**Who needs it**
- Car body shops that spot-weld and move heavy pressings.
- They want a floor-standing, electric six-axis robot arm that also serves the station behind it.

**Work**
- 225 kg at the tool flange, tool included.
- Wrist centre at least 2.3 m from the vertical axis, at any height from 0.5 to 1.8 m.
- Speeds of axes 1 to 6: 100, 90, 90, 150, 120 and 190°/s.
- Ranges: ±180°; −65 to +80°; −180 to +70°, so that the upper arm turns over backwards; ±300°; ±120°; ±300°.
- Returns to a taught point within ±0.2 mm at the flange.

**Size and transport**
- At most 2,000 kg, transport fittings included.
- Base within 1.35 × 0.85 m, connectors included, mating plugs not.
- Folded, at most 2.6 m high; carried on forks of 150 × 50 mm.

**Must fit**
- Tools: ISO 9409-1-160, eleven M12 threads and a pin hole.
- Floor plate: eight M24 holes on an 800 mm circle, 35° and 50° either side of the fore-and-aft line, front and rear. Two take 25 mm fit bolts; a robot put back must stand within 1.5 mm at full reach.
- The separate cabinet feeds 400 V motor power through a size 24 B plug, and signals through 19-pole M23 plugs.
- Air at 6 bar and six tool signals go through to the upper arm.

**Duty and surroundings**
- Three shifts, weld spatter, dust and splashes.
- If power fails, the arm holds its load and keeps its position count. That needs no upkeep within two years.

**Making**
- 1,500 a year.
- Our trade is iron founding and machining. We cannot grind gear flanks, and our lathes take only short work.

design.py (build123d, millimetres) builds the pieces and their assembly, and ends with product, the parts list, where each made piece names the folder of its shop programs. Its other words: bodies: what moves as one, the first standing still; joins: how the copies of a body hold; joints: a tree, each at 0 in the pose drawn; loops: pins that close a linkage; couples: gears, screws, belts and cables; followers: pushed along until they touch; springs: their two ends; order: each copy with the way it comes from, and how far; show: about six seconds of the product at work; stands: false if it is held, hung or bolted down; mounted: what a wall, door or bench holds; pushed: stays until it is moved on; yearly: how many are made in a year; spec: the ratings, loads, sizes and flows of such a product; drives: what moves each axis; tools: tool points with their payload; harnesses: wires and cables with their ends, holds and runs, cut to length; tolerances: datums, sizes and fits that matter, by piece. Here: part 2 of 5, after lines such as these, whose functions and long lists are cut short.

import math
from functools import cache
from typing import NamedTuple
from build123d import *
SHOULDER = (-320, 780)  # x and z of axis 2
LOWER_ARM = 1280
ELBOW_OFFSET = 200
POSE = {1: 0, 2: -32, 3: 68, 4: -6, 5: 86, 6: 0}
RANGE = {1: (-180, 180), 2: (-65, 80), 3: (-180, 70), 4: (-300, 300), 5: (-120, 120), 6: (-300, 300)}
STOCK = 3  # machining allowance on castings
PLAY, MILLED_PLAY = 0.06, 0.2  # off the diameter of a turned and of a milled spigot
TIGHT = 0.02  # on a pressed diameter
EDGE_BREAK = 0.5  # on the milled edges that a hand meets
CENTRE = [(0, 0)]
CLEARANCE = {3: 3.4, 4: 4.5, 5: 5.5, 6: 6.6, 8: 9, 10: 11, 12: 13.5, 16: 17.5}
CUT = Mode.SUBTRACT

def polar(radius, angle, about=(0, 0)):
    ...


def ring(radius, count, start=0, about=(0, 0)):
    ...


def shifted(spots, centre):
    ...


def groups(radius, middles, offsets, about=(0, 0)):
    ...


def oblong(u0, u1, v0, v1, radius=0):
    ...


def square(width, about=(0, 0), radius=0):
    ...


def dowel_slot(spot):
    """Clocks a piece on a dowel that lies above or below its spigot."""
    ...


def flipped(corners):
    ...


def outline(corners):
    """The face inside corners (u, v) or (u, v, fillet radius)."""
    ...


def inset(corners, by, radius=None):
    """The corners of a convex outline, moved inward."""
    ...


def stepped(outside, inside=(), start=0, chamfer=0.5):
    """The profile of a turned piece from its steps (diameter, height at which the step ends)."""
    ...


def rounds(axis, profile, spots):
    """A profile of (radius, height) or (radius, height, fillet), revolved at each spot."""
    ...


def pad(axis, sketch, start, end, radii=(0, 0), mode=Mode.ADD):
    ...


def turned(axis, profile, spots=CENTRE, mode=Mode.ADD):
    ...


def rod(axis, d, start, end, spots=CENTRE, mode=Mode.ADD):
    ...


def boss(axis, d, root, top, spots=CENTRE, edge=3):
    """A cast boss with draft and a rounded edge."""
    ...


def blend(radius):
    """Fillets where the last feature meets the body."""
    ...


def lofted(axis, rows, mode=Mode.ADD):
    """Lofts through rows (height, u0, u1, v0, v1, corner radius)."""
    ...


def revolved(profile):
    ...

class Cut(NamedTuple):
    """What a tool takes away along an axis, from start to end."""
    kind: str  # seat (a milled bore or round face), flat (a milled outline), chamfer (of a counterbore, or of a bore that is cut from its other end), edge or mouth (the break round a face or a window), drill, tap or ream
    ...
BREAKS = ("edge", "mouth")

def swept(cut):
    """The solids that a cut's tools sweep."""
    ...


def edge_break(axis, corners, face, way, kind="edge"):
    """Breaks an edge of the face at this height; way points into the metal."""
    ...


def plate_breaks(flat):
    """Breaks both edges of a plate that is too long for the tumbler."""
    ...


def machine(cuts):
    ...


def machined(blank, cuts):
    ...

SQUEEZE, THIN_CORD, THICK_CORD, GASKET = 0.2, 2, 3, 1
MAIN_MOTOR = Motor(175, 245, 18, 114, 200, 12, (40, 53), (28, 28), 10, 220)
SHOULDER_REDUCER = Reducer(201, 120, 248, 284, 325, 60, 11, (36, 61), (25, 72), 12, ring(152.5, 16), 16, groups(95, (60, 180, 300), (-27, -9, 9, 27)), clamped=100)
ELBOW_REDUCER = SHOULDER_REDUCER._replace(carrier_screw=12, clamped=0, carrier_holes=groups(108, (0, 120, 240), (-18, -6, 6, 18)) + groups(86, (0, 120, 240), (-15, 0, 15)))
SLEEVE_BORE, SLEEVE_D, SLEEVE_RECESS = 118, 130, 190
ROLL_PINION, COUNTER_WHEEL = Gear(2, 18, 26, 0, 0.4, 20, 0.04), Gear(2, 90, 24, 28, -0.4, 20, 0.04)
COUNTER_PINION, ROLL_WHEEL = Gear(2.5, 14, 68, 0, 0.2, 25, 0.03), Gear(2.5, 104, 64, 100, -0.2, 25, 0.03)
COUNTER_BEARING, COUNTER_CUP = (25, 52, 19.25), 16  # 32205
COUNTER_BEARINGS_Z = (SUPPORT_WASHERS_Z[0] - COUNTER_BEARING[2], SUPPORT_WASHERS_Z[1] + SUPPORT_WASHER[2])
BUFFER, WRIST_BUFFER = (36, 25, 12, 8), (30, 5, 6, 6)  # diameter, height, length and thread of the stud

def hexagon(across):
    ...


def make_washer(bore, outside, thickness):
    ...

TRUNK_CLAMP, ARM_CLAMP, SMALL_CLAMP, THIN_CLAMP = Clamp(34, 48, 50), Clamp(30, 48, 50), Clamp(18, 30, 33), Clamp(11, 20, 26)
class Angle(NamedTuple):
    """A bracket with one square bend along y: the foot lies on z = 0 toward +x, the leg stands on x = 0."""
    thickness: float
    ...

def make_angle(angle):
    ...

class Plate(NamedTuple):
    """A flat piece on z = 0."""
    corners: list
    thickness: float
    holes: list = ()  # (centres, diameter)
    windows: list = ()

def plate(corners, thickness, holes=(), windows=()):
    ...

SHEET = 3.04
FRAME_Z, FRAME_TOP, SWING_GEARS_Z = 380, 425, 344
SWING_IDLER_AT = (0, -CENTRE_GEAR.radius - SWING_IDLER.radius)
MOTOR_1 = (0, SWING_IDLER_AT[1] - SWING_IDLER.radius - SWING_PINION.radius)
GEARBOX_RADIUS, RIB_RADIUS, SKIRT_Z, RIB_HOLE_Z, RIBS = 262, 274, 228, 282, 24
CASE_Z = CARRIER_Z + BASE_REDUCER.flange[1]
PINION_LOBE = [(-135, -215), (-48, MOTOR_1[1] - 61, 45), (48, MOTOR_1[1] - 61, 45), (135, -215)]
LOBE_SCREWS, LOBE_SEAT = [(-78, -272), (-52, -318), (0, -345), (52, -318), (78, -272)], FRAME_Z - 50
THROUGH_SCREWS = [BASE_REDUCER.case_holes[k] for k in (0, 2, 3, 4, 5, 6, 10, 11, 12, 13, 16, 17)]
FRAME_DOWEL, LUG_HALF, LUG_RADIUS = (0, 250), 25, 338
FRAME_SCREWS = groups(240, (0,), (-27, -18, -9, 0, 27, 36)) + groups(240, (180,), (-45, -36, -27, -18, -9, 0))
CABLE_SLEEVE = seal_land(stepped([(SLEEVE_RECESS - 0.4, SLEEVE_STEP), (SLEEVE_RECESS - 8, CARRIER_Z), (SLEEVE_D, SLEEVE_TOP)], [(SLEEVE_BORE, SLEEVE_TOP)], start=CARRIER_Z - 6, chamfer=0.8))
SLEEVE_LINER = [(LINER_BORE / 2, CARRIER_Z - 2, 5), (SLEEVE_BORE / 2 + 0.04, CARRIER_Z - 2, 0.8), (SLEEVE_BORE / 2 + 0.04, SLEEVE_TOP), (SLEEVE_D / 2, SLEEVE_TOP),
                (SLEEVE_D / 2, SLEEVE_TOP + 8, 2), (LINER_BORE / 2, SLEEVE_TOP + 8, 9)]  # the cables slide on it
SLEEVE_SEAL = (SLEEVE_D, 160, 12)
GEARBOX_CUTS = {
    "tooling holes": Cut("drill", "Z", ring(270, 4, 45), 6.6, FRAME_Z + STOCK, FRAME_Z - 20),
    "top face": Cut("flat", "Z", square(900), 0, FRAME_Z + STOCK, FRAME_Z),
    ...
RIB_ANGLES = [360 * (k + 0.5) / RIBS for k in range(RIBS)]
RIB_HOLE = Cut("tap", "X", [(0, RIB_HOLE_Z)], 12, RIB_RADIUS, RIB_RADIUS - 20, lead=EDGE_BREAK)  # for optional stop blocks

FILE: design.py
@cache
def cast_gearbox_housing():
    with BuildPart() as rib:
        pad("X", oblong(-18, 18, SKIRT_Z + 26, FRAME_Z - 8, 6), GEARBOX_RADIUS - 6, RIB_RADIUS, (0, 3))
    with BuildPart() as part:
        turned("Z", [(245, SKIRT_Z), (GEARBOX_RADIUS, SKIRT_Z, 5), (GEARBOX_RADIUS, FRAME_Z - 20, 4), (278, FRAME_Z - 16, 4), (278, FRAME_Z + STOCK), (215, FRAME_Z + STOCK),
                     (215, FRAME_Z - 10), (218.5, FRAME_Z - 16), (218.5, CASE_Z + 26), (210, CASE_Z + 18), (210, CASE_Z - STOCK), (245, CASE_Z - STOCK)])
        add([Rot(0, 0, angle) * rib.part for angle in RIB_ANGLES])
        pad("Z", PINION_LOBE, SWING_GEARS_Z - 22, FRAME_Z + STOCK, (12, 0))
        boss("Z", 22, SWING_GEARS_Z - 20, SWING_GEARS_Z - 28, [MOTOR_1], 1)
        pad("X", oblong(-30, 30, SKIRT_Z + 8, FRAME_Z - 10, 6), 10 - GEARBOX_RADIUS, 4 - RIB_RADIUS, (0, 3))
        pad("Y", [(-256, FRAME_Z - 14), (-276, FRAME_Z - 14), (-LUG_RADIUS, 310, 30), (-LUG_RADIUS, SKIRT_Z + 2, 4), (-256, SKIRT_Z + 2)], -LUG_HALF, LUG_HALF, (3, 3))
        pad("Z", [(-84, -170), (-76, -225, 40), (-28, MOTOR_1[1] - 39, 34), (28, MOTOR_1[1] - 39, 34), (76, -225, 40), (84, -170)], SWING_GEARS_Z - 12, FRAME_Z + 10, mode=CUT)
    return part.part


def make_gearbox_housing():
    with BuildPart() as part:
        add(cast_gearbox_housing())
        add([Rot(0, 0, angle) * hole for hole in swept(RIB_HOLE) for angle in RIB_ANGLES], mode=CUT)
        machine(GEARBOX_CUTS)
    return part.part


def make_cable_sleeve():
    return revolved(CABLE_SLEEVE)


def make_sleeve_liner():
    return revolved(SLEEVE_LINER)


# ---------------------------------------------------------------- Frame
LEFT_WALL, RIGHT_WALL = (-204, -148), (192, 244)
RING_FACE, RING_INSIDE, RING_RADIUS = -206, -80, 240
LIFTING_LUG, WALL_BOSS = (-240, 1052), (208, 590)
MARK_SCREWS, FRAME_MARK = [(-8, 0), (8, 0)], ((-345, -159), 1050)  # centre, and z of the face
HUB_Y = -70  # the shoulder reducer's output face
SHOULDER_SEAT = HUB_Y - SHOULDER_REDUCER.flange[0]
COVER_FLANGE, MOTOR_2_Y = -220, -226
COVER_SCREWS = ring(187, 18, 10)
BALANCER_Y, TRUNNION, EAR_FACE = 20, (318, 705), 253
EAR_OFFSET, EAR_SPAN = 195, 71  # from the drum's axis; from the trunnion to each screw
POCKET_BOLTS, POCKET_LOW_BOLTS = [(-120, 612), (120, 612)], [(-45, 402), (45, 402)]
SHELF_EDGE, LEFT_BOSS, RIGHT_BOSS = -392, -214, 284
SUPPORT_FACE, SUPPORT_SCREWS = 256, ring(39, 3, 90)
BOX, BOX_FACE, BOX_BACK = (-385, -145, 424, 546), -268, -104  # the boards' compartment
BOX_MIDDLE = ((BOX[0] + BOX[1]) / 2, (BOX[2] + BOX[3]) / 2)
BOX_SCREWS = [(u, v) for u in (-112, 112) for v in (-42, 42)]
BATTERY, BATTERY_HEIGHT, BATTERY_SCREWS, BOX_FLOOR = (-302, 480), 38, [(-45, 0), (45, 0)], BOX_BACK - 12
BOX_INLET, CABLE_WINDOW = (-215, 490), (-112, 468)
DUCT, WALL_TOP = (50, -176), 762
DUCT_SCREWS = [(-42, 0), (42, 0)]
DUCT_GROMMET, BOX_GROMMET = (20, SHEET, 12), (44, BOX_BACK - BOX_FLOOR, 21)  # hole, wall, bore
DUCT_PLATE = Plate(oblong(-54, 54, -22, 22, 5), SHEET, [(DUCT_SCREWS, 7), (CENTRE, DUCT_GROMMET[0])])
FRAME_CLAMP, REAR_CLAMP, RISER_CLAMP, RISER_X = (-125, 20), (345, 60), (50, 548), -338
CLAMP_PAD = FRAME_TOP + 22
FRAME_EARTHS, EARTH_PAD, BOX_EARTH, BOX_EARTH_Y = [(-110, 135), (-175, 80)], FRAME_TOP + 6, (-188, 458), BOX_FLOOR - 12
GUARD_AT = (315, 102)
CABLE_GUARD = Angle(SHEET, (-30, 30), [(32, -30, 6), (32, 30, 6)], [(-76, 22, 8), (-76, 74, 8), (-46, 84, 6), (-46, 112, 8), (-10, 112, 8), (30, 60, 20)], [((20, y), 7) for y in (-18, 18)], [])
STOP_ANGLES = (180 + RANGE[2][1] + 1.5, 360 + RANGE[2][0] - 1.5)  # of the lug that the lower arm's buffers meet
FRAME_CUTS = {
    "underside": Cut("seat", "Z", CENTRE, 570, FRAME_Z - 6, FRAME_Z, inner=436 - MILLED_PLAY),
    "lobe face": Cut("flat", "Z", oblong(-135, 135, MOTOR_1[1] - 80, -245, 10), 0, FRAME_Z - STOCK, FRAME_Z),
    "dowel slot": Cut("flat", "Z", dowel_slot(FRAME_DOWEL), 0, FRAME_Z, FRAME_Z + 13),
    "through screws": Cut("tap", "Z", THROUGH_SCREWS, 12, FRAME_Z, FRAME_Z + 20),
    "lobe screws": Cut("tap", "Z", LOBE_SCREWS, 8, FRAME_Z, FRAME_Z + 18),
    "idler seat": Cut("seat", "Z", [SWING_IDLER_AT], 44, FRAME_Z - 6, FRAME_Z),
    "idler register": Cut("seat", "Z", [SWING_IDLER_AT], 16, FRAME_Z, FRAME_Z + 8),
    "idler screw": Cut("tap", "Z", [SWING_IDLER_AT], 8, FRAME_Z + 8, FRAME_Z + 24),
    "motor face": Cut("flat", "Z", oblong(-92, 92, MOTOR_1[1] - 110, MOTOR_1[1] + 80, 10), 0, FRAME_TOP + STOCK, FRAME_TOP),
    "motor register": Cut("seat", "Z", [MOTOR_1], MAIN_MOTOR.spigot, FRAME_TOP, FRAME_TOP - 6, lead=1),
    "motor screws": Cut("tap", "Z", MAIN_MOTOR.holes(MOTOR_1), 12, FRAME_TOP, FRAME_TOP - 24),
    "seal seat": Cut("seat", "Z", CENTRE, SLEEVE_SEAL[1], FRAME_TOP, FRAME_TOP - 15),
    "screw seats": Cut("seat", "Z", FRAME_SCREWS, 30, FRAME_TOP, FRAME_TOP - 5),
    "frame screws": Cut("drill", "Z", FRAME_SCREWS, CLEARANCE[16], FRAME_TOP - 5, FRAME_Z - 6),
    "plug seat": Cut("seat", "Z", [(150, -70)], 26, FRAME_TOP, FRAME_TOP - 5),
    "oil plug": Cut("tap", "Z", [(150, -70)], 12, FRAME_TOP - 5, FRAME_Z + 12),
    "trunk clamp screws": Cut("tap", "Z", TRUNK_CLAMP.holes(FRAME_CLAMP, 0), 6, CLAMP_PAD, CLAMP_PAD - 15),
    "signal clamp screws": Cut("tap", "Z", THIN_CLAMP.holes(REAR_CLAMP, 0), 6, CLAMP_PAD, CLAMP_PAD - 15),
    "earth spots": Cut("seat", "Z", FRAME_EARTHS, 26, EARTH_PAD + STOCK, EARTH_PAD),
    "earth screws": Cut("tap", "Z", FRAME_EARTHS, 6, EARTH_PAD, EARTH_PAD - 13),
    "box earth spot": Cut("seat", "Y", [BOX_EARTH], 26, BOX_EARTH_Y - STOCK, BOX_EARTH_Y),
    "box earth screw": Cut("tap", "Y", [BOX_EARTH], 6, BOX_EARTH_Y, BOX_EARTH_Y + 13),
    "guard screws": Cut("tap", "Z", shifted([(-y, x) for (x, y), _ in CABLE_GUARD.foot_holes], GUARD_AT), 6, FRAME_TOP - 2, FRAME_TOP - 14),
    "duct screws": Cut("tap", "Z", shifted(DUCT_SCREWS, DUCT), 6, WALL_TOP, WALL_TOP - 12),
    "mark screws": Cut("tap", "Z", shifted(MARK_SCREWS, FRAME_MARK[0]), 4, FRAME_MARK[1], FRAME_MARK[1] - 9),
    "cover face": Cut("seat", "Y", [SHOULDER], 408, LEFT_BOSS, RING_FACE),
    "reducer room": Cut("seat", "Y", [SHOULDER], 330, RING_FACE, SHOULDER_SEAT, lead=1),
    "reducer register": Cut("seat", "Y", [SHOULDER], SHOULDER_REDUCER.body, SHOULDER_SEAT, RING_INSIDE + 1, lead=1),
    "reducer screws": Cut("tap", "Y", shifted(SHOULDER_REDUCER.case_holes, SHOULDER), 12, SHOULDER_SEAT, SHOULDER_SEAT + 23),
    "cover screws": Cut("tap", "Y", shifted(COVER_SCREWS, SHOULDER), 8, RING_FACE, RING_FACE + 20),
    "box face": Cut("flat", "Y", oblong(BOX[0] - 40, BOX[1] + 22, BOX[2] - 1, BOX[3] + 22, 10), 0, BOX_FACE - STOCK, BOX_FACE),
    "box screws": Cut("tap", "Y", shifted(BOX_SCREWS, BOX_MIDDLE), 6, BOX_FACE, BOX_FACE + 12),
    "battery screws": Cut("tap", "Y", shifted(BATTERY_SCREWS, BATTERY), 4, BOX_BACK, BOX_FLOOR - 2),
    "left pocket bolts": Cut("tap", "Y", POCKET_BOLTS, 16, LEFT_BOSS, LEFT_BOSS + 34),
    "shelf bolts": Cut("tap", "Y", POCKET_LOW_BOLTS, 16, SHELF_EDGE, SHELF_EDGE + 26),
    "equipment holes, left": Cut("tap", "Y", [(x, z) for x in (-120, 120) for z in (655, 700)], 12, LEFT_BOSS, LEFT_BOSS + 18, lead=EDGE_BREAK),
    "clip hole": Cut("tap", "Y", [WALL_BOSS], 6, LEFT_WALL[0] - 4, LEFT_WALL[0] + 6),
    "support face": Cut("seat", "Y", [SHOULDER], 130, SUPPORT_FACE + STOCK, SUPPORT_FACE),
    "support bore": Cut("seat", "Y", [SHOULDER], 60, SUPPORT_FACE, RIGHT_WALL[0] - 1, lead=1),
    "support screws": Cut("tap", "Y", shifted(SUPPORT_SCREWS, SHOULDER), 6, SUPPORT_FACE, SUPPORT_FACE - 16),
    "right pocket bolts": Cut("tap", "Y", POCKET_BOLTS + POCKET_LOW_BOLTS, 16, RIGHT_BOSS, RIGHT_BOSS - 28),
    "equipment holes, right": Cut("tap", "Y", [(x, 748) for x in (-90, -45, 45, 90)], 8, RIGHT_WALL[1], RIGHT_WALL[1] - 16, lead=EDGE_BREAK),
    "left ear face": Cut("flat", "Y", oblong(EAR_FACE, EAR_FACE + 30, 585, 820, 10), 0, LEFT_WALL[0], LEFT_WALL[1]),
    "right ear face": Cut("flat", "Y", oblong(EAR_FACE, EAR_FACE + 30, 585, 820, 10), 0, RIGHT_WALL[1], RIGHT_WALL[0]),
    "ear screws": Cut("tap", "X", [(BALANCER_Y + u, TRUNNION[1] + v) for u in (-EAR_OFFSET, EAR_OFFSET) for v in (-EAR_SPAN, EAR_SPAN)], 16, EAR_FACE, EAR_FACE - 32),
    "riser clamp screws": Cut("tap", "X", ARM_CLAMP.holes(RISER_CLAMP, 90), 6, RISER_X, RISER_X - 15),
}


@cache
def cast_frame():
    x2, z2 = SHOULDER
    rear = [(228, FRAME_Z + 20), (228, 590, 30), (EAR_FACE + STOCK, 612, 12), (EAR_FACE + STOCK, 798, 12), (165, 798, 40), (125, WALL_TOP, 40)]
    with BuildSketch() as plan:
        Circle(280)
        add(outline([(-175, -190), (-108, SHELF_EDGE, 30), (108, SHELF_EDGE, 30), (175, -215), (240, -212, 20), (290, -60), (385, 0, 30), (385, 115, 30), (240, 252, 30), (-185, 252, 30)]))
    with BuildPart() as part:
        pad("Z", plan.sketch, FRAME_Z + 2, FRAME_TOP - 2, (0, 6))
        turned("Z", stepped([(442, FRAME_Z - STOCK), (556, FRAME_Z + 4)], start=FRAME_Z - 6))
        pad("Z", PINION_LOBE, FRAME_Z - STOCK, FRAME_Z + 4)
        pad("Z", oblong(-86, 86, MOTOR_1[1] - 86, MOTOR_1[1] + 79, 14), FRAME_TOP - 10, FRAME_TOP + STOCK)
        # Left cheek: the ring round the shoulder reducer, and the wall behind it
        pad("Y", [(-250, FRAME_Z + 20, 30), *rear, (-72, WALL_TOP, 70), (-125, 900), (x2, z2), (-508, 650), (-455, 520, 120)], *LEFT_WALL, (10, 10))
        turned("Y", [(0, RING_FACE - STOCK), (201, RING_FACE - STOCK), (203, RING_FACE + 1), (222, RING_FACE + 1, 14), (RING_RADIUS, -158, 70), (RING_RADIUS, RING_INSIDE, 16), (0, RING_INSIDE)], [SHOULDER])
        pad("Y", [(-432, 982), (-402, FRAME_MARK[1], 22), (-300, FRAME_MARK[1], 30), (-272, 1096, 34), (-205, 1090, 34), (-184, 966), (-264, 1005), (-350, 1010)], -176, -140, (8, 8))
        turned("Y", [(182, RING_INSIDE + 5), (184, LEFT_WALL[1] - 16, 12), (218, LEFT_WALL[1] - 16, 12), (222, RING_INSIDE + 5)], [SHOULDER], CUT)
        rod("Y", 42, -190, -130, [LIFTING_LUG], CUT)
        rod("Y", 20, -190, -130, [(-380, 1028)], CUT)
        pad("Y", oblong(*BOX, 14), BOX_FACE - STOCK, BOX_BACK, (0, 10))
        pad("Y", [polar(r, angle, SHOULDER) for r, angle in ((178, STOP_ANGLES[0]), (236, STOP_ANGLES[0]), (236, STOP_ANGLES[1]), (178, STOP_ANGLES[1]))], RING_INSIDE - 10, -28)
        # Right cheek: a rimmed web that ends in the boss of the support shaft
        pad("Y", [(-175, FRAME_Z + 20), *rear, (-130, WALL_TOP + 10, 200), (-300, 842, 80), (-395, 835, 52), (-385, 715, 60), (-215, 520, 100)], *RIGHT_WALL, (10, 10))
        pad("Y", [(-140, 436, 20), (180, 436, 20), (180, 655, 30), (130, 722, 40), (-120, 726, 20), (-120, 640, 20), (-235, 640, 14), (-170, 540, 60)], RIGHT_WALL[0] + 20, 270, (10, 0), CUT)
        boss("Y", 104, RIGHT_WALL[1] - 12, SUPPORT_FACE + STOCK, [SHOULDER], 5)
        boss("Y", 92, RIGHT_WALL[0], RIGHT_WALL[1] + 6, [PIN_UPRIGHT])
        rod("Y", 66, 180, 270, [PIN_UPRIGHT], CUT)
        rod("Y", 54, 180, 270, [SHOULDER], CUT)
        rod("Y", 26, 180, 270, [PIN_POSED], CUT)  # for a key in the transport pose
        boss("Y", 38, RIGHT_WALL[0] + 15, RIGHT_BOSS, POCKET_BOLTS)
        pad("Y", oblong(WALL_BOSS[0] - 11, WALL_BOSS[0] + 9, WALL_BOSS[1] - 14, WALL_BOSS[1] + 110, 9), LEFT_WALL[0] + 4, LEFT_WALL[0] - 4, (0, 2))
        pad("Y", oblong(-68, 68, FRAME_Z + 4, FRAME_TOP + 3, 12), RIGHT_WALL[0] + 15, RIGHT_BOSS, (0, 3))
        # Seats of the cable clamps and earth lugs
        for spot, half in ((FRAME_CLAMP, 40), (REAR_CLAMP, 30)):
            pad("Z", oblong(spot[0] - 18, spot[0] + 18, spot[1] - half, spot[1] + half, 8), FRAME_TOP - 10, CLAMP_PAD, (0, 3))
            blend(6)
        boss("Z", 20, FRAME_TOP - 4, EARTH_PAD + STOCK, FRAME_EARTHS, 1)
        pad("Y", [(-262, FRAME_Z + 6), (-262, FRAME_TOP - 8), (RISER_X, 450, 30), (RISER_X, 570, 5), (RISER_X - 24, 570, 5), (RISER_X - 24, 432, 40)], RISER_CLAMP[0] - 42, RISER_CLAMP[0] + 42, (4, 4))
        # Cored rooms
        turned("Y", [(0, -215), (162, -215), (162, SHOULDER_SEAT - STOCK), (139, SHOULDER_SEAT - STOCK), (139, -70), (0, -70)], [SHOULDER], CUT)
        pad("Y", [(-175, 505), (-148, 505, 6), (-148, 414, 8), (95, 414, 20), (95, 740, 12), (-70, 740, 20), (-100, 640, 100), (-175, 560)], LEFT_WALL[0] + 14, LEFT_WALL[1] - 14, mode=CUT)
        for x, z in POCKET_BOLTS:
            pad("Y", oblong(x - 19, x + 19, z - 24, z + 122, 18), LEFT_WALL[1] - 6, LEFT_BOSS, (0, 4))
        pad("Z", oblong(DUCT[0] - 28, DUCT[0] + 28, DUCT[1] - 13, DUCT[1] + 13, 10), 720, 800, mode=CUT)
        pad("Y", oblong(BOX[0] + 16, BOX[1] - 16, BOX[2] + 11, BOX[3] - 11, 10), BOX_FACE - 10, BOX_FLOOR, (0, 8), CUT)
        boss("Y", 20, BOX_FLOOR + 2, BOX_EARTH_Y - STOCK, [BOX_EARTH], 1)
        rod("Y", BOX_GROMMET[0], BOX_BACK - 20, BOX_BACK + 5, [BOX_INLET], CUT)
        rod("Y", 50, -215, -140, [CABLE_WINDOW], CUT)
        turned("Z", [(0, 360), (176, 360), (172, FRAME_Z + 18, 8), (SLEEVE_D / 2 + 4, FRAME_Z + 18), (SLEEVE_D / 2 + 4, 440), (0, 440)], mode=CUT)
        rod("Z", 76, 360, 440, [MOTOR_1], CUT)
    return part.part


def make_frame():
    return machined(cast_frame(), FRAME_CUTS)


# The shoulder cover has its seam on z = 0 and the motor toward +z.
COVER_RIM, COVER_SEAT = RING_FACE - COVER_FLANGE, RING_FACE - MOTOR_2_Y
COVER_PLUGS, COVER_BLANKS = groups(150, (92, 150, 270), (0,)), ring(128, 7, 13)
# Its collar sits on the reducer's own ground case, and is clear of the frame. That bore and the motor's are ground in one chucking, which centres the motor within 0.03
COVER_COLLAR, COVER_INSIDE = -26, -6
SHOULDER_COVER_CUTS = {
    "seam": Cut("seat", "Z", CENTRE, 430, COVER_COLLAR, 0, inner=328),
    "oil notches": Cut("seat", "Z", COVER_PLUGS, 32, COVER_COLLAR, COVER_INSIDE + 1),
    "reducer register": Cut("seat", "Z", CENTRE, SHOULDER_REDUCER.body, COVER_COLLAR, COVER_INSIDE - 4, lead=1),
    "screw face": Cut("seat", "Z", CENTRE, 430, COVER_RIM + 2 * STOCK, COVER_RIM, inner=354),
    "motor face": Cut("seat", "Z", CENTRE, 238, COVER_SEAT + 14, COVER_SEAT),
    "motor register": Cut("seat", "Z", CENTRE, MAIN_MOTOR.spigot, COVER_SEAT, COVER_INSIDE - 1, lead=1),
    "plug seats": Cut("seat", "Z", COVER_PLUGS, 24, 37, 30),
    "edges of the plug seats": Cut("chamfer", "Z", COVER_PLUGS, 24, 36, 32, lead=EDGE_BREAK),
    "screw holes": Cut("drill", "Z", COVER_SCREWS, 10, COVER_RIM, -STOCK),
    "motor screws": Cut("tap", "Z", MAIN_MOTOR.holes(), 12, COVER_SEAT, -1),
    "oil plugs": Cut("tap", "Z", COVER_PLUGS, 12, 30, 14),
    "oil ways": Cut("drill", "Z", COVER_PLUGS, 8, 30, -6),
    "bracket threads": Cut("tap", "Z", COVER_BLANKS, 5, 32, 22),  # screws keep them clean
}


@cache
def cast_shoulder_cover():
    with BuildPart() as part:
        turned("Z", [(54, COVER_INSIDE), (138, COVER_INSIDE, 3), (139, COVER_COLLAR), (167, COVER_COLLAR), (168, -STOCK), (201, -STOCK), (200, COVER_RIM + STOCK, 5), (176, COVER_RIM + STOCK, 4), (174, 33, 5), (158, 33, 5), (152, 24, 5),
                     (142, 24, 5), (137, 32, 4), (122, 32, 1.5), (121, COVER_SEAT + STOCK), (55, COVER_SEAT + STOCK)])
        boss("Z", 32, 18, 36, COVER_PLUGS, 2)
    return part.part


def make_shoulder_cover():
    return machined(cast_shoulder_cover(), SHOULDER_COVER_CUTS)


SUPPORT_BEARING, SUPPORT_BEARING_Y = (50, 90, 28), 151  # BS2-2210-2RS
SUPPORT_FLOAT = 1  # between bearing and shoulder: the reducer alone places the arm along axis 2
# The load stands still on the inner ring, so the shaft slides into it (h6) and goes in by hand
SUPPORT_SHAFT = stepped([(SUPPORT_BEARING[0] - TIGHT / 2, SUPPORT_BEARING_Y + SUPPORT_BEARING[2] + SUPPORT_FLOAT - SUPPORT_FACE), (60 - PLAY / 2, 0), (96, 8), (56, 14)],
                        start=SUPPORT_BEARING_Y - SUPPORT_FACE, chamfer=1)
SUPPORT_SHAFT_CUTS = {"screw holes": Cut("drill", "Z", flipped(SUPPORT_SCREWS), CLEARANCE[6], 8, -1), "puller thread": Cut("tap", "Z", CENTRE, 12, 14, -10)}


def make_support_shaft():
    return machined(revolved(SUPPORT_SHAFT), SUPPORT_SHAFT_CUTS)


def make_cable_guard():
    return make_angle(CABLE_GUARD)


def make_duct_plate():
    return plate(*DUCT_PLATE)


def make_grommet(hole, wall, bore):
    return revolved(stepped([(hole + 4, 0), (hole, wall), (hole + 8, wall + 4)], [(bore, wall + 4)], start=-3))


# ---------------------------------------------------------------- Boards, on the inside of their cover
BOARD_GAP, BOARD = 10, 1.6
MEASURING_BOARD, MEASURING_AT = (124, 88), (-38, 0)
BRAKE_BOARD, BRAKE_AT = (70, 88), (65, 0)
MEASURING_PLUGS, BRAKE_PLUGS = {"J1": (44, -26), "J2": (34, 24), "J3": (2, 24), "J5": (-33, 24), "J4": (-42, -28)}, {"J1": (0, -34), "J2": (0, 34)}
RESOLVER_PLUGS = {"J2": (1, 2), "J3": (3, 4), "J5": (5, 6)}  # the axes of each
LINK_NETS, BATTERY_NETS = ["+24V", "GND", "RS485_A", "RS485_B", "SCREEN"], ["BAT", "GND"]
SCREEN_PIN = 18  # of J5, for the screens' earth lead
HAND_NETS, RELEASE_NETS = ["+24VB", "GND", "PTC0", "PTC6"], ["RELEASE", "GND"]
BUTTONS, BUTTON_HOLE = [(u, v) for v in (9, -9) for u in (-18, 0, 18)], 10


def resolver_nets(axis):
    return ["EXC", "RETURN", f"SIN{axis}", "MID", f"COS{axis}", "MID", "SCREEN"]


def brake_nets(axis):
    """The brake, and the thermistor of the winding; the six thermistors lie in series."""
    return [f"BRAKE{axis}", "GND", f"PTC{axis - 1}", f"PTC{axis}"]


def board_holes(size):
    return [(u * (size[0] / 2 - 5), v * (size[1] / 2 - 5)) for u in (-1, 1) for v in (-1, 1)]


BOARD_POSTS = shifted(board_holes(MEASURING_BOARD), MEASURING_AT) + shifted(board_holes(BRAKE_BOARD), BRAKE_AT)
BOARD_PLATE = Plate(oblong(-120, 120, -61, 61, 14), SHEET, [(BOX_SCREWS, 7), (BOARD_POSTS, 3.4), (shifted(BUTTONS, BRAKE_AT), BUTTON_HOLE)])
BOARD_GASKET = Plate(BOARD_PLATE.corners, GASKET, [(BOX_SCREWS, 7)], [oblong(-104, 104, -50, 50, 10)])


def board(size):
    return plate(oblong(-size[0] / 2, size[0] / 2, -size[1] / 2, size[1] / 2), BOARD, [(board_holes(size), 3.2)])


def make_measuring_board():
    return board(MEASURING_BOARD)


def make_brake_board():
    return board(BRAKE_BOARD)


def make_board_cover():
    return plate(*BOARD_PLATE)


def make_board_gasket():
    return plate(*BOARD_GASKET)


def make_button_boot():
    return revolved(stepped([(BUTTON_HOLE + 2, 0), (BUTTON_HOLE, SHEET), (BUTTON_HOLE + 4, SHEET + 1.6)], [(7, SHEET + 0.6), (0, SHEET + 1.6)], start=-1.5, chamfer=0.4))

def make_battery():
    with BuildPart() as part:
        pad("Z", oblong(-52, 52, -12, 12, 4), 0, 4)
        pad("Z", oblong(-36, 36, -33, 33, 6), 0, BATTERY_HEIGHT, (0, 4))
        rod("Z", CLEARANCE[4], 0, 4, BATTERY_SCREWS, CUT)
    return part.part


def make_board_post():
    return plate(hexagon(5.5), BOARD_GAP, [(CENTRE, 3)])


# ---------------------------------------------------------------- Fork pockets
POCKET, POCKET_WALL, POCKET_CORNER, POCKET_Z = (200, 80), 6, 12, 500
LONG_POCKET, SHORT_POCKET, POCKET_PLATE = 870, 420, 12.7
POCKET_OUTSIDE = oblong(-POCKET[0] / 2, POCKET[0] / 2, -POCKET[1] / 2, POCKET[1] / 2, POCKET_CORNER)
POCKET_INSIDE, POCKET_WINDOWS = inset(POCKET_OUTSIDE, POCKET_WALL), [oblong(x - 78, x + 78, -58, 32, 45) for x in (-290, 0, 290)]
POCKET_SPACER = (32, 7, LEFT_BOSS - SHELF_EDGE)  # tube: diameter, wall, length


def pocket_ends(length):
    """Both ends of a tube are broken, outside and inside."""
    return {f"{name} {kind}": edge_break("X", corners, side * length / 2, -side, kind)
            for name, side in (("front", -1), ("rear", 1)) for kind, corners in zip(BREAKS, (POCKET_OUTSIDE, POCKET_INSIDE))}


LONG_POCKET_CUTS = {
    **{f"window {k}": Cut("flat", "Z", window, 0, POCKET[1] / 2, POCKET[1] / 2 - POCKET_WALL - 1) for k, window in enumerate(POCKET_WINDOWS, 1)},
    **{f"mouth of window {k}": edge_break("Z", window, POCKET[1] / 2, -1, "mouth") for k, window in enumerate(POCKET_WINDOWS, 1)},
    "lashing holes": Cut("drill", "Z", [(-145, 22), (145, 22)], 11, POCKET[1] / 2, -POCKET[1] / 2 - 1),
    **pocket_ends(LONG_POCKET),
}


def pocket_tube(length):
    with BuildPart() as part:
        pad("X", POCKET_OUTSIDE, -length / 2, length / 2)
        pad("X", POCKET_INSIDE, -length / 2, length / 2, mode=CUT)
    return part.part


def make_long_pocket():
    return machined(pocket_tube(LONG_POCKET), LONG_POCKET_CUTS)


def make_short_pocket():
    return machined(pocket_tube(SHORT_POCKET), pocket_ends(SHORT_POCKET))


def pocket_plate(length):
    half = [(105, 380, 15), (150, 468, 20), (length / 2 - 8, 468), (length / 2 - 8, 550), (120, 654, 40), (55, 598, 70)]
    return Plate(half + [(-u, v, *r) for u, v, *r in half[::-1]], POCKET_PLATE, [(POCKET_BOLTS + POCKET_LOW_BOLTS, 18)])


LONG_PLATE, SHORT_PLATE = pocket_plate(LONG_POCKET), pocket_plate(SHORT_POCKET)


def make_long_pocket_plate():
    return machined(plate(*LONG_PLATE), plate_breaks(LONG_PLATE))


def make_short_pocket_plate():
    return machined(plate(*SHORT_PLATE), plate_breaks(SHORT_PLATE))


def make_pocket_spacer():
    d, wall, length = POCKET_SPACER
    return make_washer(d - 2 * wall, d, length)


# ---------------------------------------------------------------- Balancer: z runs rearward along the drum from the trunnions, which lie along y
CRANK = 130  # from axis 2 to the rod's pin
CRANK_ANGLE = math.degrees(math.atan2(TRUNNION[1] - SHOULDER[1], TRUNNION[0] - SHOULDER[0]))  # no moment with the arm upright
PIN_AT, PIN_UPRIGHT, PIN_POSED = polar(CRANK, CRANK_ANGLE), polar(CRANK, CRANK_ANGLE, SHOULDER), polar(CRANK, CRANK_ANGLE + POSE[2], SHOULDER)
EYE_Z = -math.dist(PIN_POSED, TRUNNION)
DRUM = Pos(TRUNNION[0], BALANCER_Y, TRUNNION[1]) * Rot(0, 90 - math.degrees(math.atan2(TRUNNION[1] - PIN_POSED[1], TRUNNION[0] - PIN_POSED[0])), 0)
DRUM_RADIUS, DRUM_BORE, DRUM_RIM = 158, 146, 169
DRUM_NOSE, DRUM_FRONT, SPRING_SEAT, DRUM_END = -410, -404, -372, 112
LID_RIM, LID_TOP, CAP_HEIGHT = 16, 30, 48
JOURNAL, JOURNAL_FROM, JOURNAL_TO = 50, 169, 205
ROD_D, ROD_BORE, ROD_LENGTH, EYE_NECK = 56, 34, 560, 68
PISTON_THICKNESS = 20
PISTON_Z = EYE_Z + EYE_NECK + ROD_LENGTH - PISTON_THICKNESS - 8
SPRING_LENGTH = PISTON_Z - SPRING_SEAT
OUTER_SPRING, INNER_SPRING, CORE_SPRING = (35, 282, 6.9), (26, 202, 10), (18, 142, 15)  # wire, outside, active coils
SPRINGS = {"Outer spring": OUTER_SPRING, "Inner spring": INNER_SPRING, "Core spring": CORE_SPRING}
SPRING_STEP = 6  # each spring sits this much further forward, so that the steps of drum and piston centre both its ends
SPRING_FREE = 640  # 270 N/mm together: they pull with 49 kN at the upright arm and 81 kN at 80 degrees
GUIDE_RING_SCREWS = ring(39, 4, 45)
LID_SCREWS, CAP_SCREWS = ring(157.5, 12, 15), ring(76, 8, 22.5)
DRUM_CUTS = {
    "rim": Cut("seat", "Z", CENTRE, 370, DRUM_END + STOCK, DRUM_END),
    "lid register": Cut("seat", "Z", CENTRE, 296, DRUM_END, DRUM_END - 8, lead=1),
    "lid screws": Cut("tap", "Z", LID_SCREWS, 8, DRUM_END, DRUM_END - 20),
    "tooling holes": Cut("drill", "Z", ring(88, 4, 45), 8, DRUM_FRONT + 4, SPRING_SEAT),
    "vent": Cut("drill", "X", [(0, SPRING_SEAT + 40)], 8, DRUM_RADIUS, DRUM_BORE - 3),
    "lifting hole": Cut("tap", "X", [(0, 88)], 12, -DRUM_RIM - 8, 12 - DRUM_RIM),
    "nose": Cut("seat", "Z", CENTRE, 120, DRUM_NOSE - STOCK, DRUM_NOSE),
    "guide ring seat": Cut("seat", "Z", CENTRE, 66, DRUM_NOSE, SPRING_SEAT + 1, lead=1),
    "guide ring screws": Cut("tap", "Z", GUIDE_RING_SCREWS, 4, DRUM_NOSE, DRUM_NOSE + 12),
    **{f"{name} journal": Cut("seat", "Y", CENTRE, 96, side * JOURNAL_TO, side * JOURNAL_FROM, inner=JOURNAL - PLAY) for name, side in (("left", -1), ("right", 1))},
}
LID_CUTS = {
    "seam": Cut("seat", "Z", CENTRE, 370, -5, 0, inner=296 - MILLED_PLAY),
    "cap face": Cut("seat", "Z", CENTRE, 200, LID_TOP + STOCK, LID_TOP),
    "cap register": Cut("seat", "Z", CENTRE, 110, LID_TOP, LID_TOP - 8, lead=1),
    "screw seats": Cut("seat", "Z", LID_SCREWS, 16, LID_RIM + 8, LID_RIM - 6),
    "edges of the screw seats": Cut("chamfer", "Z", LID_SCREWS, 16, LID_RIM + 2, LID_RIM - 3, lead=2),
    "screw holes": Cut("drill", "Z", LID_SCREWS, CLEARANCE[8], LID_RIM - 6, -STOCK),
    "cap screws": Cut("tap", "Z", CAP_SCREWS, 6, LID_TOP, LID_TOP - 13),
}
GUIDE_D, GUIDE_LENGTH = 30, 200
END_CAP = [(GUIDE_D / 2 + 0.05, -5), (54, -5), (55 - PLAY / 2, -4), (55 - PLAY / 2, 0), (85, 0), (85, 5), (84, 6), (67, 6), (63, CAP_HEIGHT, 12), (11, CAP_HEIGHT),
           (11, CAP_HEIGHT - 13), (6.75, CAP_HEIGHT - 13), (6.75, 25), (GUIDE_D / 2 + 0.05, 25)]
END_CAP_CUTS = {"screw holes": Cut("drill", "Z", CAP_SCREWS, CLEARANCE[6], 0, 7)}
GUIDE_Z = DRUM_END + LID_TOP + 25 - GUIDE_LENGTH
GUIDE_CUTS = {"rear thread": Cut("tap", "Z", CENTRE, 12, GUIDE_LENGTH, GUIDE_LENGTH - 26), "front thread": Cut("tap", "Z", CENTRE, 12, 0, 26)}
GUIDE_BUSH = stepped([(ROD_BORE - 0.4, 30)], [(20, 12), (13, 30)], chamfer=1)
WIPER, GUIDE_FLANGE = (ROD_D, 66, 7), 20
GUIDE_RING = stepped([(88, 0), (66 - MILLED_PLAY, 38)], [(WIPER[1], WIPER[2] - GUIDE_FLANGE), (ROD_D + 4, -3), (ROD_D + 0.2, 38)], start=-GUIDE_FLANGE)  # a grease chamber lies behind the wiper
GUIDE_RING_CUTS = {"screw holes": Cut("drill", "Z", GUIDE_RING_SCREWS, CLEARANCE[4], -GUIDE_FLANGE, 1), "grease nipple": Cut("tap", "X", [(0, -8)], 8, -44, -27)}
ROD_CUTS = {"eye thread": Cut("tap", "Z", CENTRE, 36, 0, 54)}
PISTON = stepped([*((outside - 2 * wire - 2, (k - 2) * SPRING_STEP) for k, (wire, outside, _) in enumerate(reversed(SPRINGS.values()))), (270, PISTON_THICKNESS)],
                 [(ROD_D + 0.2, PISTON_THICKNESS)], start=-30, chamfer=1.5)
EYE_BEARING, EYE_FACES, EYE_RADIUS = (40, 90, 38), (-19, 23), 58  # BS2-2308-2RS: 140 kN static; grease enters by the groove of its outer ring
EYE_THREAD, EYE_RELIEF = (EYE_NECK + 6, EYE_NECK + 48), 33
ROD_EYE = [(0, -EYE_RADIUS), (24, -EYE_RADIUS), (EYE_RADIUS, -24), (EYE_RADIUS, 24), (28, 56), (28, EYE_NECK), (EYE_RELIEF / 2, EYE_NECK), (EYE_RELIEF / 2, EYE_THREAD[0]),
           (18, EYE_THREAD[0]), (18, EYE_THREAD[1] - 1.5), (16.5, EYE_THREAD[1]), (0, EYE_THREAD[1])]
ROD_EYE_CUTS = {
    "left flat": Cut("flat", "Y", oblong(-64, 64, -64, 56, 10), 0, -EYE_RADIUS, EYE_FACES[0]),
    "right flat": Cut("flat", "Y", oblong(-64, 64, -64, 56, 10), 0, EYE_RADIUS, EYE_FACES[1]),
    "bearing seat": Cut("seat", "Y", CENTRE, EYE_BEARING[1] - TIGHT, EYE_FACES[0], EYE_BEARING[2] / 2, lead=0.5),
    "shoulder": Cut("seat", "Y", CENTRE, 82, EYE_BEARING[2] / 2, EYE_FACES[1] + 0.5),
    "grease nipple": Cut("tap", "Z", CENTRE, 8, -EYE_RADIUS, 3 - EYE_BEARING[1] / 2),
}
# A trunnion ear has its bore along z, from its inner face at z = 0, and its foot toward -x.
EAR_WIDTH, EAR_FOOT, EAR_SEAT = 50, EAR_FACE - TRUNNION[0], -32
EAR_SCREWS = [(v, EAR_WIDTH / 2) for v in (-EAR_SPAN, EAR_SPAN)]
EAR_BUSH = stepped([(60 + 3 * TIGHT, 35)], [(JOURNAL + 0.04, 35)], start=-0.8, chamfer=1.2)
EAR_CUTS = {
    "foot": Cut("flat", "X", oblong(-130, 130, -40, 90), 0, EAR_FOOT - STOCK, EAR_FOOT),
    "bush seat": Cut("seat", "Z", CENTRE, 60, 0, 35, lead=1),
    "relief": Cut("seat", "Z", CENTRE, 54, 35, 38),
    "grease nipple": Cut("tap", "Z", CENTRE, 8, EAR_WIDTH, 35),
    "screw seats": Cut("seat", "X", EAR_SCREWS, 27, 20, EAR_SEAT),
    "screw holes": Cut("drill", "X", EAR_SCREWS, CLEARANCE[16], EAR_FOOT, EAR_SEAT + 4),
}


@cache
def cast_balancer_drum():
    with BuildPart() as part:
        turned("Z", [(0, DRUM_NOSE - STOCK), (45, DRUM_NOSE - STOCK), (47, DRUM_FRONT, 4), (DRUM_RADIUS - 2, DRUM_FRONT + 17, 26), (DRUM_RADIUS, 52, 12), (DRUM_RIM, 66, 8),
                     (DRUM_RIM, DRUM_END + STOCK), (0, DRUM_END + STOCK)])
        for side in (-1, 1):
            pad("Y", [(-58, 48, 40), (-58, -40, 60), (0, -190, 24), (58, -40, 60), (58, 48, 40)], side * 120, side * (JOURNAL_FROM - 5), (0, 10))
            blend(8)
            pad("Y", oblong(-42, 42, 70, DRUM_END - 4, 8), side * 150, side * (DRUM_RIM + 2), (0, 2))
            turned("Y", [(0, side * 150), (37, side * 150), (36, side * (JOURNAL_FROM + STOCK)), (28, side * (JOURNAL_FROM + STOCK)), (28, side * JOURNAL_TO), (0, side * JOURNAL_TO)])
        boss("X", 28, -150, -DRUM_RIM - 8, DRUM_CUTS["lifting hole"].spots)
        seats = [(outside / 2 + 1.5, SPRING_SEAT + (k + rise - 2) * SPRING_STEP) for k, (_, outside, _) in enumerate(reversed(SPRINGS.values())) for rise in (0, 1)]
        turned("Z", [(0, -420), (30, -420), (30, SPRING_SEAT), (49, SPRING_SEAT), (51, seats[0][1]), *seats, (DRUM_BORE - 0.5, SPRING_SEAT + 24), (DRUM_BORE, 130), (0, 130)], mode=CUT)
    return part.part


def make_balancer_drum():
    return machined(cast_balancer_drum(), DRUM_CUTS)


@cache
def cast_balancer_lid():
    return revolved([(52, 8), (132, 4, 6), (138, -5), (151, -5), (152, -STOCK), (DRUM_RIM + 1, -STOCK), (DRUM_RIM, LID_RIM, 6), (142, LID_RIM + 2, 10), (128, LID_TOP - 4, 20),
                     (92, LID_TOP - 2), (88, LID_TOP + STOCK), (51, LID_TOP + STOCK)])


def make_balancer_lid():
    return machined(cast_balancer_lid(), LID_CUTS)


def make_end_cap():
    return machined(revolved(END_CAP), END_CAP_CUTS)


def make_guide_bar():
    return machined(revolved(oblong(0, GUIDE_D / 2, 0, GUIDE_LENGTH)), GUIDE_CUTS)


def make_guide_bush():
    return revolved(GUIDE_BUSH)


def make_guide_ring():
    return machined(revolved(GUIDE_RING), GUIDE_RING_CUTS)


def make_piston_rod():
    return machined(make_washer(ROD_BORE, ROD_D, ROD_LENGTH), ROD_CUTS)


def make_piston():
    return revolved(PISTON)


def make_rod_eye():
    return machined(revolved(ROD_EYE), ROD_EYE_CUTS)


def spring(wire, outside, _):
    return make_washer(outside - 2 * wire, outside, SPRING_LENGTH)


def make_outer_spring():
    return spring(*OUTER_SPRING)


def make_inner_spring():
    return spring(*INNER_SPRING)


def make_core_spring():
    return spring(*CORE_SPRING)


def make_wiper(shaft, outside, width):
    r, rim = shaft / 2, outside / 2
    return revolved([(r, -3), (r + 1, -3), (r + 3, 0), (rim, 0), (rim, width), (r + 1, width), (r + 1, 0)])


@cache
def cast_trunnion_ear():
    half = [(EAR_FOOT - STOCK, -90), (EAR_SEAT + 2, -90, 8), (EAR_SEAT + 2, -56, 6), (56, -56, 55)]
    with BuildPart() as part:
        pad("Z", half + flipped(half), 0, EAR_WIDTH, (0, 5))
    return part.part


def make_trunnion_ear():
    return machined(cast_trunnion_ear(), EAR_CUTS)


def make_ear_bush():
    return revolved(EAR_BUSH)


# ---------------------------------------------------------------- Lower arm: axis 2 is y, and z runs to axis 3
ARM_ROWS = [  # z, front x, rear x, left y, right y
    (100, -200, 22, -72, 182),
    (200, -200, 20, -72, 192),
    (300, -196, 40, -60, 218),
    (420, -186, 70, -18, 250),
    (560, -163, 106, 32, 278),
    (700, -150, 146, 82, 300),
    (850, -152, 182, 140, 320),
    (1000, -168, 202, 173, 334),
    (1105, -192, 206, 175, 336),
]
HEAD, HEAD_RADIUS, HEAD_FACE = (0, LOWER_ARM), 204, 215
# Two open grooves even out the head's rim. The upper faces the elbow housing and draws with the mould; the lower is part of the arm's main core
HEAD_GROOVES = [([(159, HEAD_FACE), (187, HEAD_FACE), (184, 260, 8), (162, 260, 8)], 1216, Keep.TOP), ([(162, 232, 8), (184, 232, 8), (185, 264), (161, 264)], 1190, Keep.BOTTOM)]
ARM_EARTH = (48, LOWER_ARM - 20)
ARM_WALL, ARM_EDGE = 11, 24
CARRIER_Y, RECESS_FLOOR, RECESS_D = 221, 246, 300
HUB_FACE, HUB_RADIUS, FORK = -76, 168, (-24, 128)  # the gap between the fork's ears
EAR_OUTSIDE, EAR_BOTTOM, PIN_EAR = 180, -72, (50, 76)
SUPPORT_NIPPLE = (0, SUPPORT_BEARING_Y + SUPPORT_BEARING[2] / 2)
PIN_END, PIN_SHOULDER = -28, BALANCER_Y - EYE_BEARING[2] / 2
# The pin's left boss flares into the hub, and stands back from the rod's eye; only its nose meets the bearing's inner ring
PIN_BOSS = [(0, FORK[0] - 5), (42, FORK[0] - 5), (42, FORK[0] - 2), (34, FORK[0] + 6, 12), (32, PIN_SHOULDER - 4, 3), (0, PIN_SHOULDER - 4)]
BALANCER_PIN = stepped([(40 - TIGHT / 2, PIN_SHOULDER + EYE_BEARING[2]), (50, PIN_EAR[0] - 2), (60 - PLAY / 2, PIN_EAR[1])], [(13, PIN_EAR[1] - 14), (20, PIN_EAR[1])], start=PIN_END + 1, chamfer=1)
SIDE_HOLE, ARM_BAR = (-36, 575), (110, 640)  # (x, z) of the hand hole; (y, z) of the bar inside it that carries the harness
HUB_BUFFERS, HUB_BUFFER_Z = [(x, -49) for x in (-200, 200)], BUFFER[1]
HEAD_BUFFERS, HEAD_BUFFER_Z = [(x, 195) for x in (-172, 172)], 1104
ARM_BRACKET_Z, RECESS_CLAMP = LOWER_ARM + ARM_CLAMP.height / 2, (0, 96)
ARM_BRACKET = Angle(6.35, (-36, 36), [(40, -30, 6), (40, 30, 6)], [(-36, 112, 6), (36, 112, 6)], [], [])
ARM_BRACKET_CUTS = {"clamp screws": Cut("tap", "X", ARM_CLAMP.holes(RECESS_CLAMP, 90), 6, 0, 10), "foot holes": Cut("drill", "Z", [(28, y) for y in (-16, 16)], CLEARANCE[6], 0, 7)}


def turned_by(spots, angle, about=(0, 0)):
    return [polar(math.hypot(u, v), math.degrees(math.atan2(v, u)) + angle, about) for u, v in spots]


LEFT_BOSSES = [((-112, 500), -8), ((40, 500), -8), ((-114, 652), 42), ((42, 652), 42)]  # centre, and y of the face
RIGHT_BOSSES = [((-95, 600), 304), ((45, 600), 304), ((-70, 930), 346), ((90, 930), 346)]
ARM_RAILS = (-38, 58)
ZERO_MARK = Plate([(-15, -8, 2), (15, -8, 2), (15, 20, 2), (1, 20), (1, 12), (-1, 12), (-1, 20), (-15, 20, 2)], 1.9, [(MARK_SCREWS, CLEARANCE[4])])
SHOULDER_MARK, ELBOW_MARK = ((-65, 268), -104), ((116, 1078), 172)  # centre, and y of the face
LOWER_ARM_CUTS = {
    **{f"{name} mark screws": Cut("tap", "Y", shifted(MARK_SCREWS, spot), 4, y, y + 10) for name, (spot, y) in (("shoulder", SHOULDER_MARK), ("elbow", ELBOW_MARK))},
    "tooling holes": Cut("drill", "Y", [(192, 70), (140, 150)], 9, HUB_FACE + 2, FORK[0] + 1),
    "tooling holes in the head": Cut("drill", "Y", groups(173, (90,), (-30, 30), HEAD), 9, 258, 288),
    "pilot holes": Cut("drill", "Y", turned_by(ELBOW_REDUCER.carrier_holes, 90, HEAD), 6.6, CARRIER_Y - STOCK, RECESS_FLOOR + STOCK + 1),
    "hub face": Cut("seat", "Y", CENTRE, 330, HUB_FACE - STOCK, HUB_FACE),
    "hub register": Cut("seat", "Y", CENTRE, SHOULDER_REDUCER.carrier, HUB_FACE, HUB_Y, lead=1),
    "hub screws": Cut("tap", "Y", SHOULDER_REDUCER.carrier_holes, 16, HUB_Y, HUB_Y + 34),
    "head face": Cut("seat", "Y", [HEAD], 310, HEAD_FACE - STOCK, HEAD_FACE),
    "head register": Cut("seat", "Y", [HEAD], ELBOW_REDUCER.carrier, HEAD_FACE, CARRIER_Y, lead=1),
    "head screws": Cut("drill", "Y", turned_by(ELBOW_REDUCER.carrier_holes, 90, HEAD), CLEARANCE[12], CARRIER_Y, RECESS_FLOOR + STOCK),
    "recess floor": Cut("seat", "Y", [HEAD], 196, RECESS_FLOOR + STOCK, RECESS_FLOOR),
    "recess rim": Cut("seat", "Y", [HEAD], 250, RECESS_FLOOR + STOCK, RECESS_FLOOR, inner=192),
    "puller thread": Cut("tap", "Y", shifted([(0, -50)], HEAD), 12, RECESS_FLOOR, RECESS_FLOOR - 10),
    "earth screw": Cut("tap", "Y", [ARM_EARTH], 6, RECESS_FLOOR, RECESS_FLOOR - 13),
    "bracket screws": Cut("tap", "Y", [(x, ARM_BRACKET_Z + 28) for x in (-16, 16)], 6, RECESS_FLOOR, RECESS_FLOOR - 14),
    "ear face": Cut("seat", "Y", CENTRE, 136, EAR_OUTSIDE + 6, EAR_OUTSIDE),
    "support bearing seat": Cut("seat", "Y", CENTRE, SUPPORT_BEARING[1] - TIGHT, EAR_OUTSIDE, SUPPORT_BEARING_Y, lead=1),
    "bearing relief": Cut("seat", "Y", CENTRE, 78, SUPPORT_BEARING_Y, SUPPORT_BEARING_Y - 4),
    "grease nipple": Cut("tap", "Z", [SUPPORT_NIPPLE], 8, EAR_BOTTOM, EAR_BOTTOM + 10),
    "grease way": Cut("drill", "Z", [SUPPORT_NIPPLE], 4, EAR_BOTTOM, 1 - SUPPORT_BEARING[1] / 2),
    "right pin bore": Cut("seat", "Y", [PIN_AT], 60, PIN_EAR[1], PIN_SHOULDER, fit=True),
    "left pin bore": Cut("seat", "Y", [PIN_AT], 40, PIN_SHOULDER, PIN_END, fit=True),
    "pin screw": Cut("tap", "Y", [PIN_AT], 12, PIN_END, PIN_END - 28),
    "hub buffers": Cut("tap", "Z", HUB_BUFFERS, 8, HUB_BUFFER_Z, HUB_BUFFER_Z + 16),
    "head buffers": Cut("tap", "Z", HEAD_BUFFERS, 8, HEAD_BUFFER_Z, HEAD_BUFFER_Z - 16),
    **{f"equipment hole, left {k + 1}": Cut("tap", "Y", [spot], 12, y, y + 14, lead=EDGE_BREAK) for k, (spot, y) in enumerate(LEFT_BOSSES)},
    **{f"equipment hole, right {k + 1}": Cut("tap", "Y", [spot], 12, y, y - 14, lead=EDGE_BREAK) for k, (spot, y) in enumerate(RIGHT_BOSSES)},
    "rail holes": Cut("tap", "Y", [(x, z) for x in ARM_RAILS for z in (852, 875, 990)], 8, 340, 330, lead=EDGE_BREAK),
}


def arm_skin():
    """The arm's outline from the side, cut by its outline from the front, with rounded edges."""
    front, rear, left, right = ([(row[k], row[0]) for row in ARM_ROWS] for k in (1, 2, 3, 4))
    up, top = (0, 1), LOWER_ARM + HEAD_RADIUS + 20
    with BuildPart() as skin:
        with BuildSketch(Plane.XZ):
            with BuildLine():
                Spline((front[0][0], -100), *front, (-HEAD_RADIUS, LOWER_ARM), tangents=(up, up))
                Spline((75, -100), (70, 0), *rear[1:], (HEAD_RADIUS, LOWER_ARM), tangents=(up, up))
                CenterArc(HEAD, HEAD_RADIUS, 0, 180)
                Line((front[0][0], -100), (75, -100))
            make_face()
        extrude(amount=400, both=True)
        with BuildSketch(Plane.YZ):
            with BuildLine():
                Spline((left[0][0], -120), (left[0][0], 0), *left, (left[-1][0], top))
                Spline((right[0][0], -120), (right[0][0], 0), *right, (312, LOWER_ARM), (268, top))
                Line((left[0][0], -120), (right[0][0], -120))
                Line((left[-1][0], top), (268, top))
            make_face()
        extrude(amount=400, both=True, mode=Mode.INTERSECT)
        fillet([edge for edge in skin.edges() if edge.bounding_box().size.Z > 100], ARM_EDGE)
    return skin.part


@cache
def cast_lower_arm():
    w = ARM_WALL
    room = [(z, x0 + w, x1 - w, y0 + w + 1, y1 - w, 16) for z, x0, x1, y0, y1 in ARM_ROWS[3:-1]]
    with BuildSketch() as hub:
        Circle(226)
        split(bisect_by=Plane.XZ.offset(-HUB_BUFFER_Z), keep=Keep.BOTTOM)
    with BuildPart() as part:
        add(arm_skin())
        # The foot is a fork: the hub on the left, the ear of the support bearing on the right
        pad("Y", [(-260, 150), (-200, 130, 60), (-62, EAR_BOTTOM, 70), (100, EAR_BOTTOM), (100, -150), (-260, -150)], -100, 250, mode=CUT)
        pad("X", oblong(*FORK, -200, 175, 40), -260, 200, mode=CUT)
        pad("Y", hub.sketch, HUB_FACE + 2, FORK[0] - 5, (4, 2))
        turned("Y", [(0, HUB_FACE + 2), (HUB_RADIUS, HUB_FACE + 2, 4), (HUB_RADIUS, FORK[0], 4), (0, FORK[0])])
        boss("Y", 296, HUB_FACE + 6, HUB_FACE - STOCK)
        pad("Y", [(10, -62, 20), (PIN_AT[0] + 48, -66, 46), (PIN_AT[0] + 48, 30, 46), (10, 90, 10)], *PIN_EAR, (4, 4))
        pad("Y", [(8, -60, 14), (62, -60, 24), (58, 50, 30), (8, 110, 8)], PIN_EAR[1] - 10, FORK[1] + 12)
        with BuildPart():  # it stays inside the hub's rim, which passes the frame's stop lug
            turned("Y", PIN_BOSS, [PIN_AT])
            rod("Y", 2 * HUB_RADIUS - 4, HUB_FACE, PIN_SHOULDER, mode=Mode.INTERSECT)
        boss("Y", 50, FORK[0] - 5, PIN_SHOULDER + STOCK, [PIN_AT], 1)
        boss("Y", 130, FORK[1] + 5, EAR_OUTSIDE + 4)
        pad("Y", [(-135, 244, 8), (5, 244, 8), (5, 298, 16), (-135, 290, 16)], -40, SHOULDER_MARK[1], (0, 7))  # carries the zero mark of axis 2
        # The head: a scoop for the elbow housing on the left, the recess for the reducer's screws on the right
        pad("Y", [(-260, HEAD_BUFFER_Z), (-142, HEAD_BUFFER_Z, 14), (-112, 975, 70), (20, 990, 150), (138, HEAD_BUFFER_Z, 30), (260, HEAD_BUFFER_Z), (260, 1520), (-260, 1520)], 100, HEAD_FACE + 2, mode=CUT)
        boss("Y", 290, HEAD_FACE + 6, HEAD_FACE - STOCK, [HEAD], 1)
        for x, y in HEAD_BUFFERS:
            pad("Z", square(40, (x, y + 1), 10), HEAD_BUFFER_Z - 50, HEAD_BUFFER_Z, (9, 0))
        pad("Y", oblong(96, 136, 1040, 1094, 6), HEAD_FACE + 4, ELBOW_MARK[1], (0, 3))
        for spot, y in LEFT_BOSSES[:2]:
            boss("Y", 30, y + 34, y, [spot])
            blend(5)
        pad("Y", oblong(-132, 60, 634, 670, 17), LEFT_BOSSES[2][1], 85, (4, 0))
        blend(5)
        for spot, y in RIGHT_BOSSES:
            boss("Y", 30, y - 32, y, [spot])
            blend(5)
        for x in ARM_RAILS:
            pad("Y", oblong(x - 15, x + 15, 800, 1010, 14), 305, 340, (0, 4))
        # The main core narrows toward the fork, so the walls thicken into the roots of its ears
        lofted("Z", [(140, -166, -16, FORK[0] + 4, FORK[1] - 4, 16), (230, -178, -2, -36, 176, 16), (320, -181, 30, -36, 206, 16), *room[:-1], (960, -148, 183, 184, 316, 16)], CUT)
        pad("X", [(232, 900), (308, 900), (320, 1060, 100), (318, 1180), (252, 1180), (250, 1110, 30), (232, 1080, 30)], -95, 115, (14, 14), CUT)
        pad("Y", [(-142, 940, 20), (176, 940, 20), (188, 1200, 20), (-184, 1200, 20)], 254, 310, (8, 8), CUT)
        for profile, z, keep in HEAD_GROOVES:
            add(rounds("Y", profile, [HEAD])[0].split(Plane.XY.offset(z), keep), mode=CUT)
        for x0, x1 in ((-152, -80), (100, 184)):
            pad("Y", oblong(x0, x1, 985, 1085, 16), 230, 270, (8, 0), CUT)
        turned("Y", [(0, RECESS_FLOOR + STOCK), (RECESS_D / 2 - 8, RECESS_FLOOR + STOCK, 12), (RECESS_D / 2 + 8, 360), (0, 360)], [HEAD], CUT)
        rod("Y", 96, -20, 80, [SIDE_HOLE], CUT)
        rod("X", 18, -148, 122, [ARM_BAR])
        pad("X", shifted([(-6, 0), (6, 0), (21, 60), (9, 60)], ARM_BAR), -30, -10)  # the harness is tied to this tongue
        for spot, face, floor in (((0, 0), HUB_FACE, HUB_Y), (HEAD, HEAD_FACE, CARRIER_Y)):
            turned("Y", [(0, face - 8), (121, face - 8), (121, floor - STOCK), (76, floor - STOCK), (74, floor + 3, 2), (0, floor + 3)], [spot], CUT)
    return part.part


def make_lower_arm():
    return machined(cast_lower_arm(), LOWER_ARM_CUTS)


def make_balancer_pin():
    return revolved(BALANCER_PIN)


def make_arm_bracket():
    return machined(make_angle(ARM_BRACKET), ARM_BRACKET_CUTS)


def make_zero_mark():
    return plate(*ZERO_MARK)


# ---------------------------------------------------------------- Elbow housing: axis 3 is y, and axis 4 runs along x above it
AXIS_4, MOTOR_4 = (0, ELBOW_OFFSET), (-195, 174)
MOTOR_3_Y, MOTOR_4_X = CARRIER_Y - (HUB_Y - MOTOR_2_Y), 99
DISH_RADIUS, DISH_FACE = 208, CARRIER_Y - ELBOW_REDUCER.flange[1]
DISH_FLOOR = 98
NOSE_X, CASE_FRONT, CASE_SEAM, CASE_REAR, CASE_WALL = -250, 115, 212, 276, 12
FRONT_BEARING, FRONT_BEARING_X = (140, 190, 32), -232  # 32928
REAR_BEARING, REAR_CUP, REAR_BEARING_X = (120, 165, 29), 23, 111  # 32924
FRONT_SEAL, REAR_SEAL = (160, 190, 13), (110, 130, 12)
COUNTER_X, ROLL_WHEEL_X = 174, 176  # where the teeth of the second stage begin
SHIM = 1  # nominal: each shim is ground to the thickness that is measured for it
COUNTER_FRONT, COUNTER_REAR = COUNTER_X + COUNTER_BEARINGS_Z[0], COUNTER_X + COUNTER_BEARINGS_Z[1] + COUNTER_BEARING[2] + SHIM
GEAR_CASE = [(150, 135, 30), (150, 265, 30), (70, 350, 30), (-110, 380, 30), (-195, 366, 30), (-285, 262, 30), (-285, 88, 30), (-65, 50, 30), (65, 50, 30)]
COVER_OUTLINE = inset(GEAR_CASE, -3)
CASE_RIM = [(max(y, GEAR_CASE[5][0]), z, r) for y, z, r in COVER_OUTLINE]  # flush on the side that lies on the mill's table
CASE_SCREWS = [corner[:2] for corner in inset(GEAR_CASE, 14)]
CASE_DOWELS = [(-271, 175), (-20, 351)]  # reamed through cover and housing, while a mandrel holds the countershaft's two seats in line


def crossing(a, reach_a, b, reach_b):
    """Where a shaft lies that has these centre distances to two others."""
    apart = math.dist(a, b)
    turn = math.acos((apart ** 2 + reach_a ** 2 - reach_b ** 2) / (2 * apart * reach_a))
    return polar(reach_a, math.degrees(math.atan2(b[1] - a[1], b[0] - a[0]) - turn), a)


COUNTER = crossing(AXIS_4, ROLL_WHEEL.radius + COUNTER_PINION.radius, MOTOR_4, ROLL_PINION.radius + COUNTER_WHEEL.radius)
COUNTER_ANGLE = math.degrees(math.atan2(COUNTER[1] - AXIS_4[1], COUNTER[0] - AXIS_4[0]))
COUNTER_FACES = (COUNTER_FRONT + COUNTER_CUP, COUNTER_REAR - SHIM - COUNTER_CUP)  # the cups are pressed into housing and cover
# The stop of axis 4: a pin in the roll wheel drives the finger of a loose ring against a lug in the gear cover, 301.5 degrees from zero either way
ROLL_LUG_HALF, FINGER_HALF, ROLL_PIN, ROLL_LUG_X, RING_FACE_X = 21.5, 15, polar(82, COUNTER_ANGLE), 242, 254
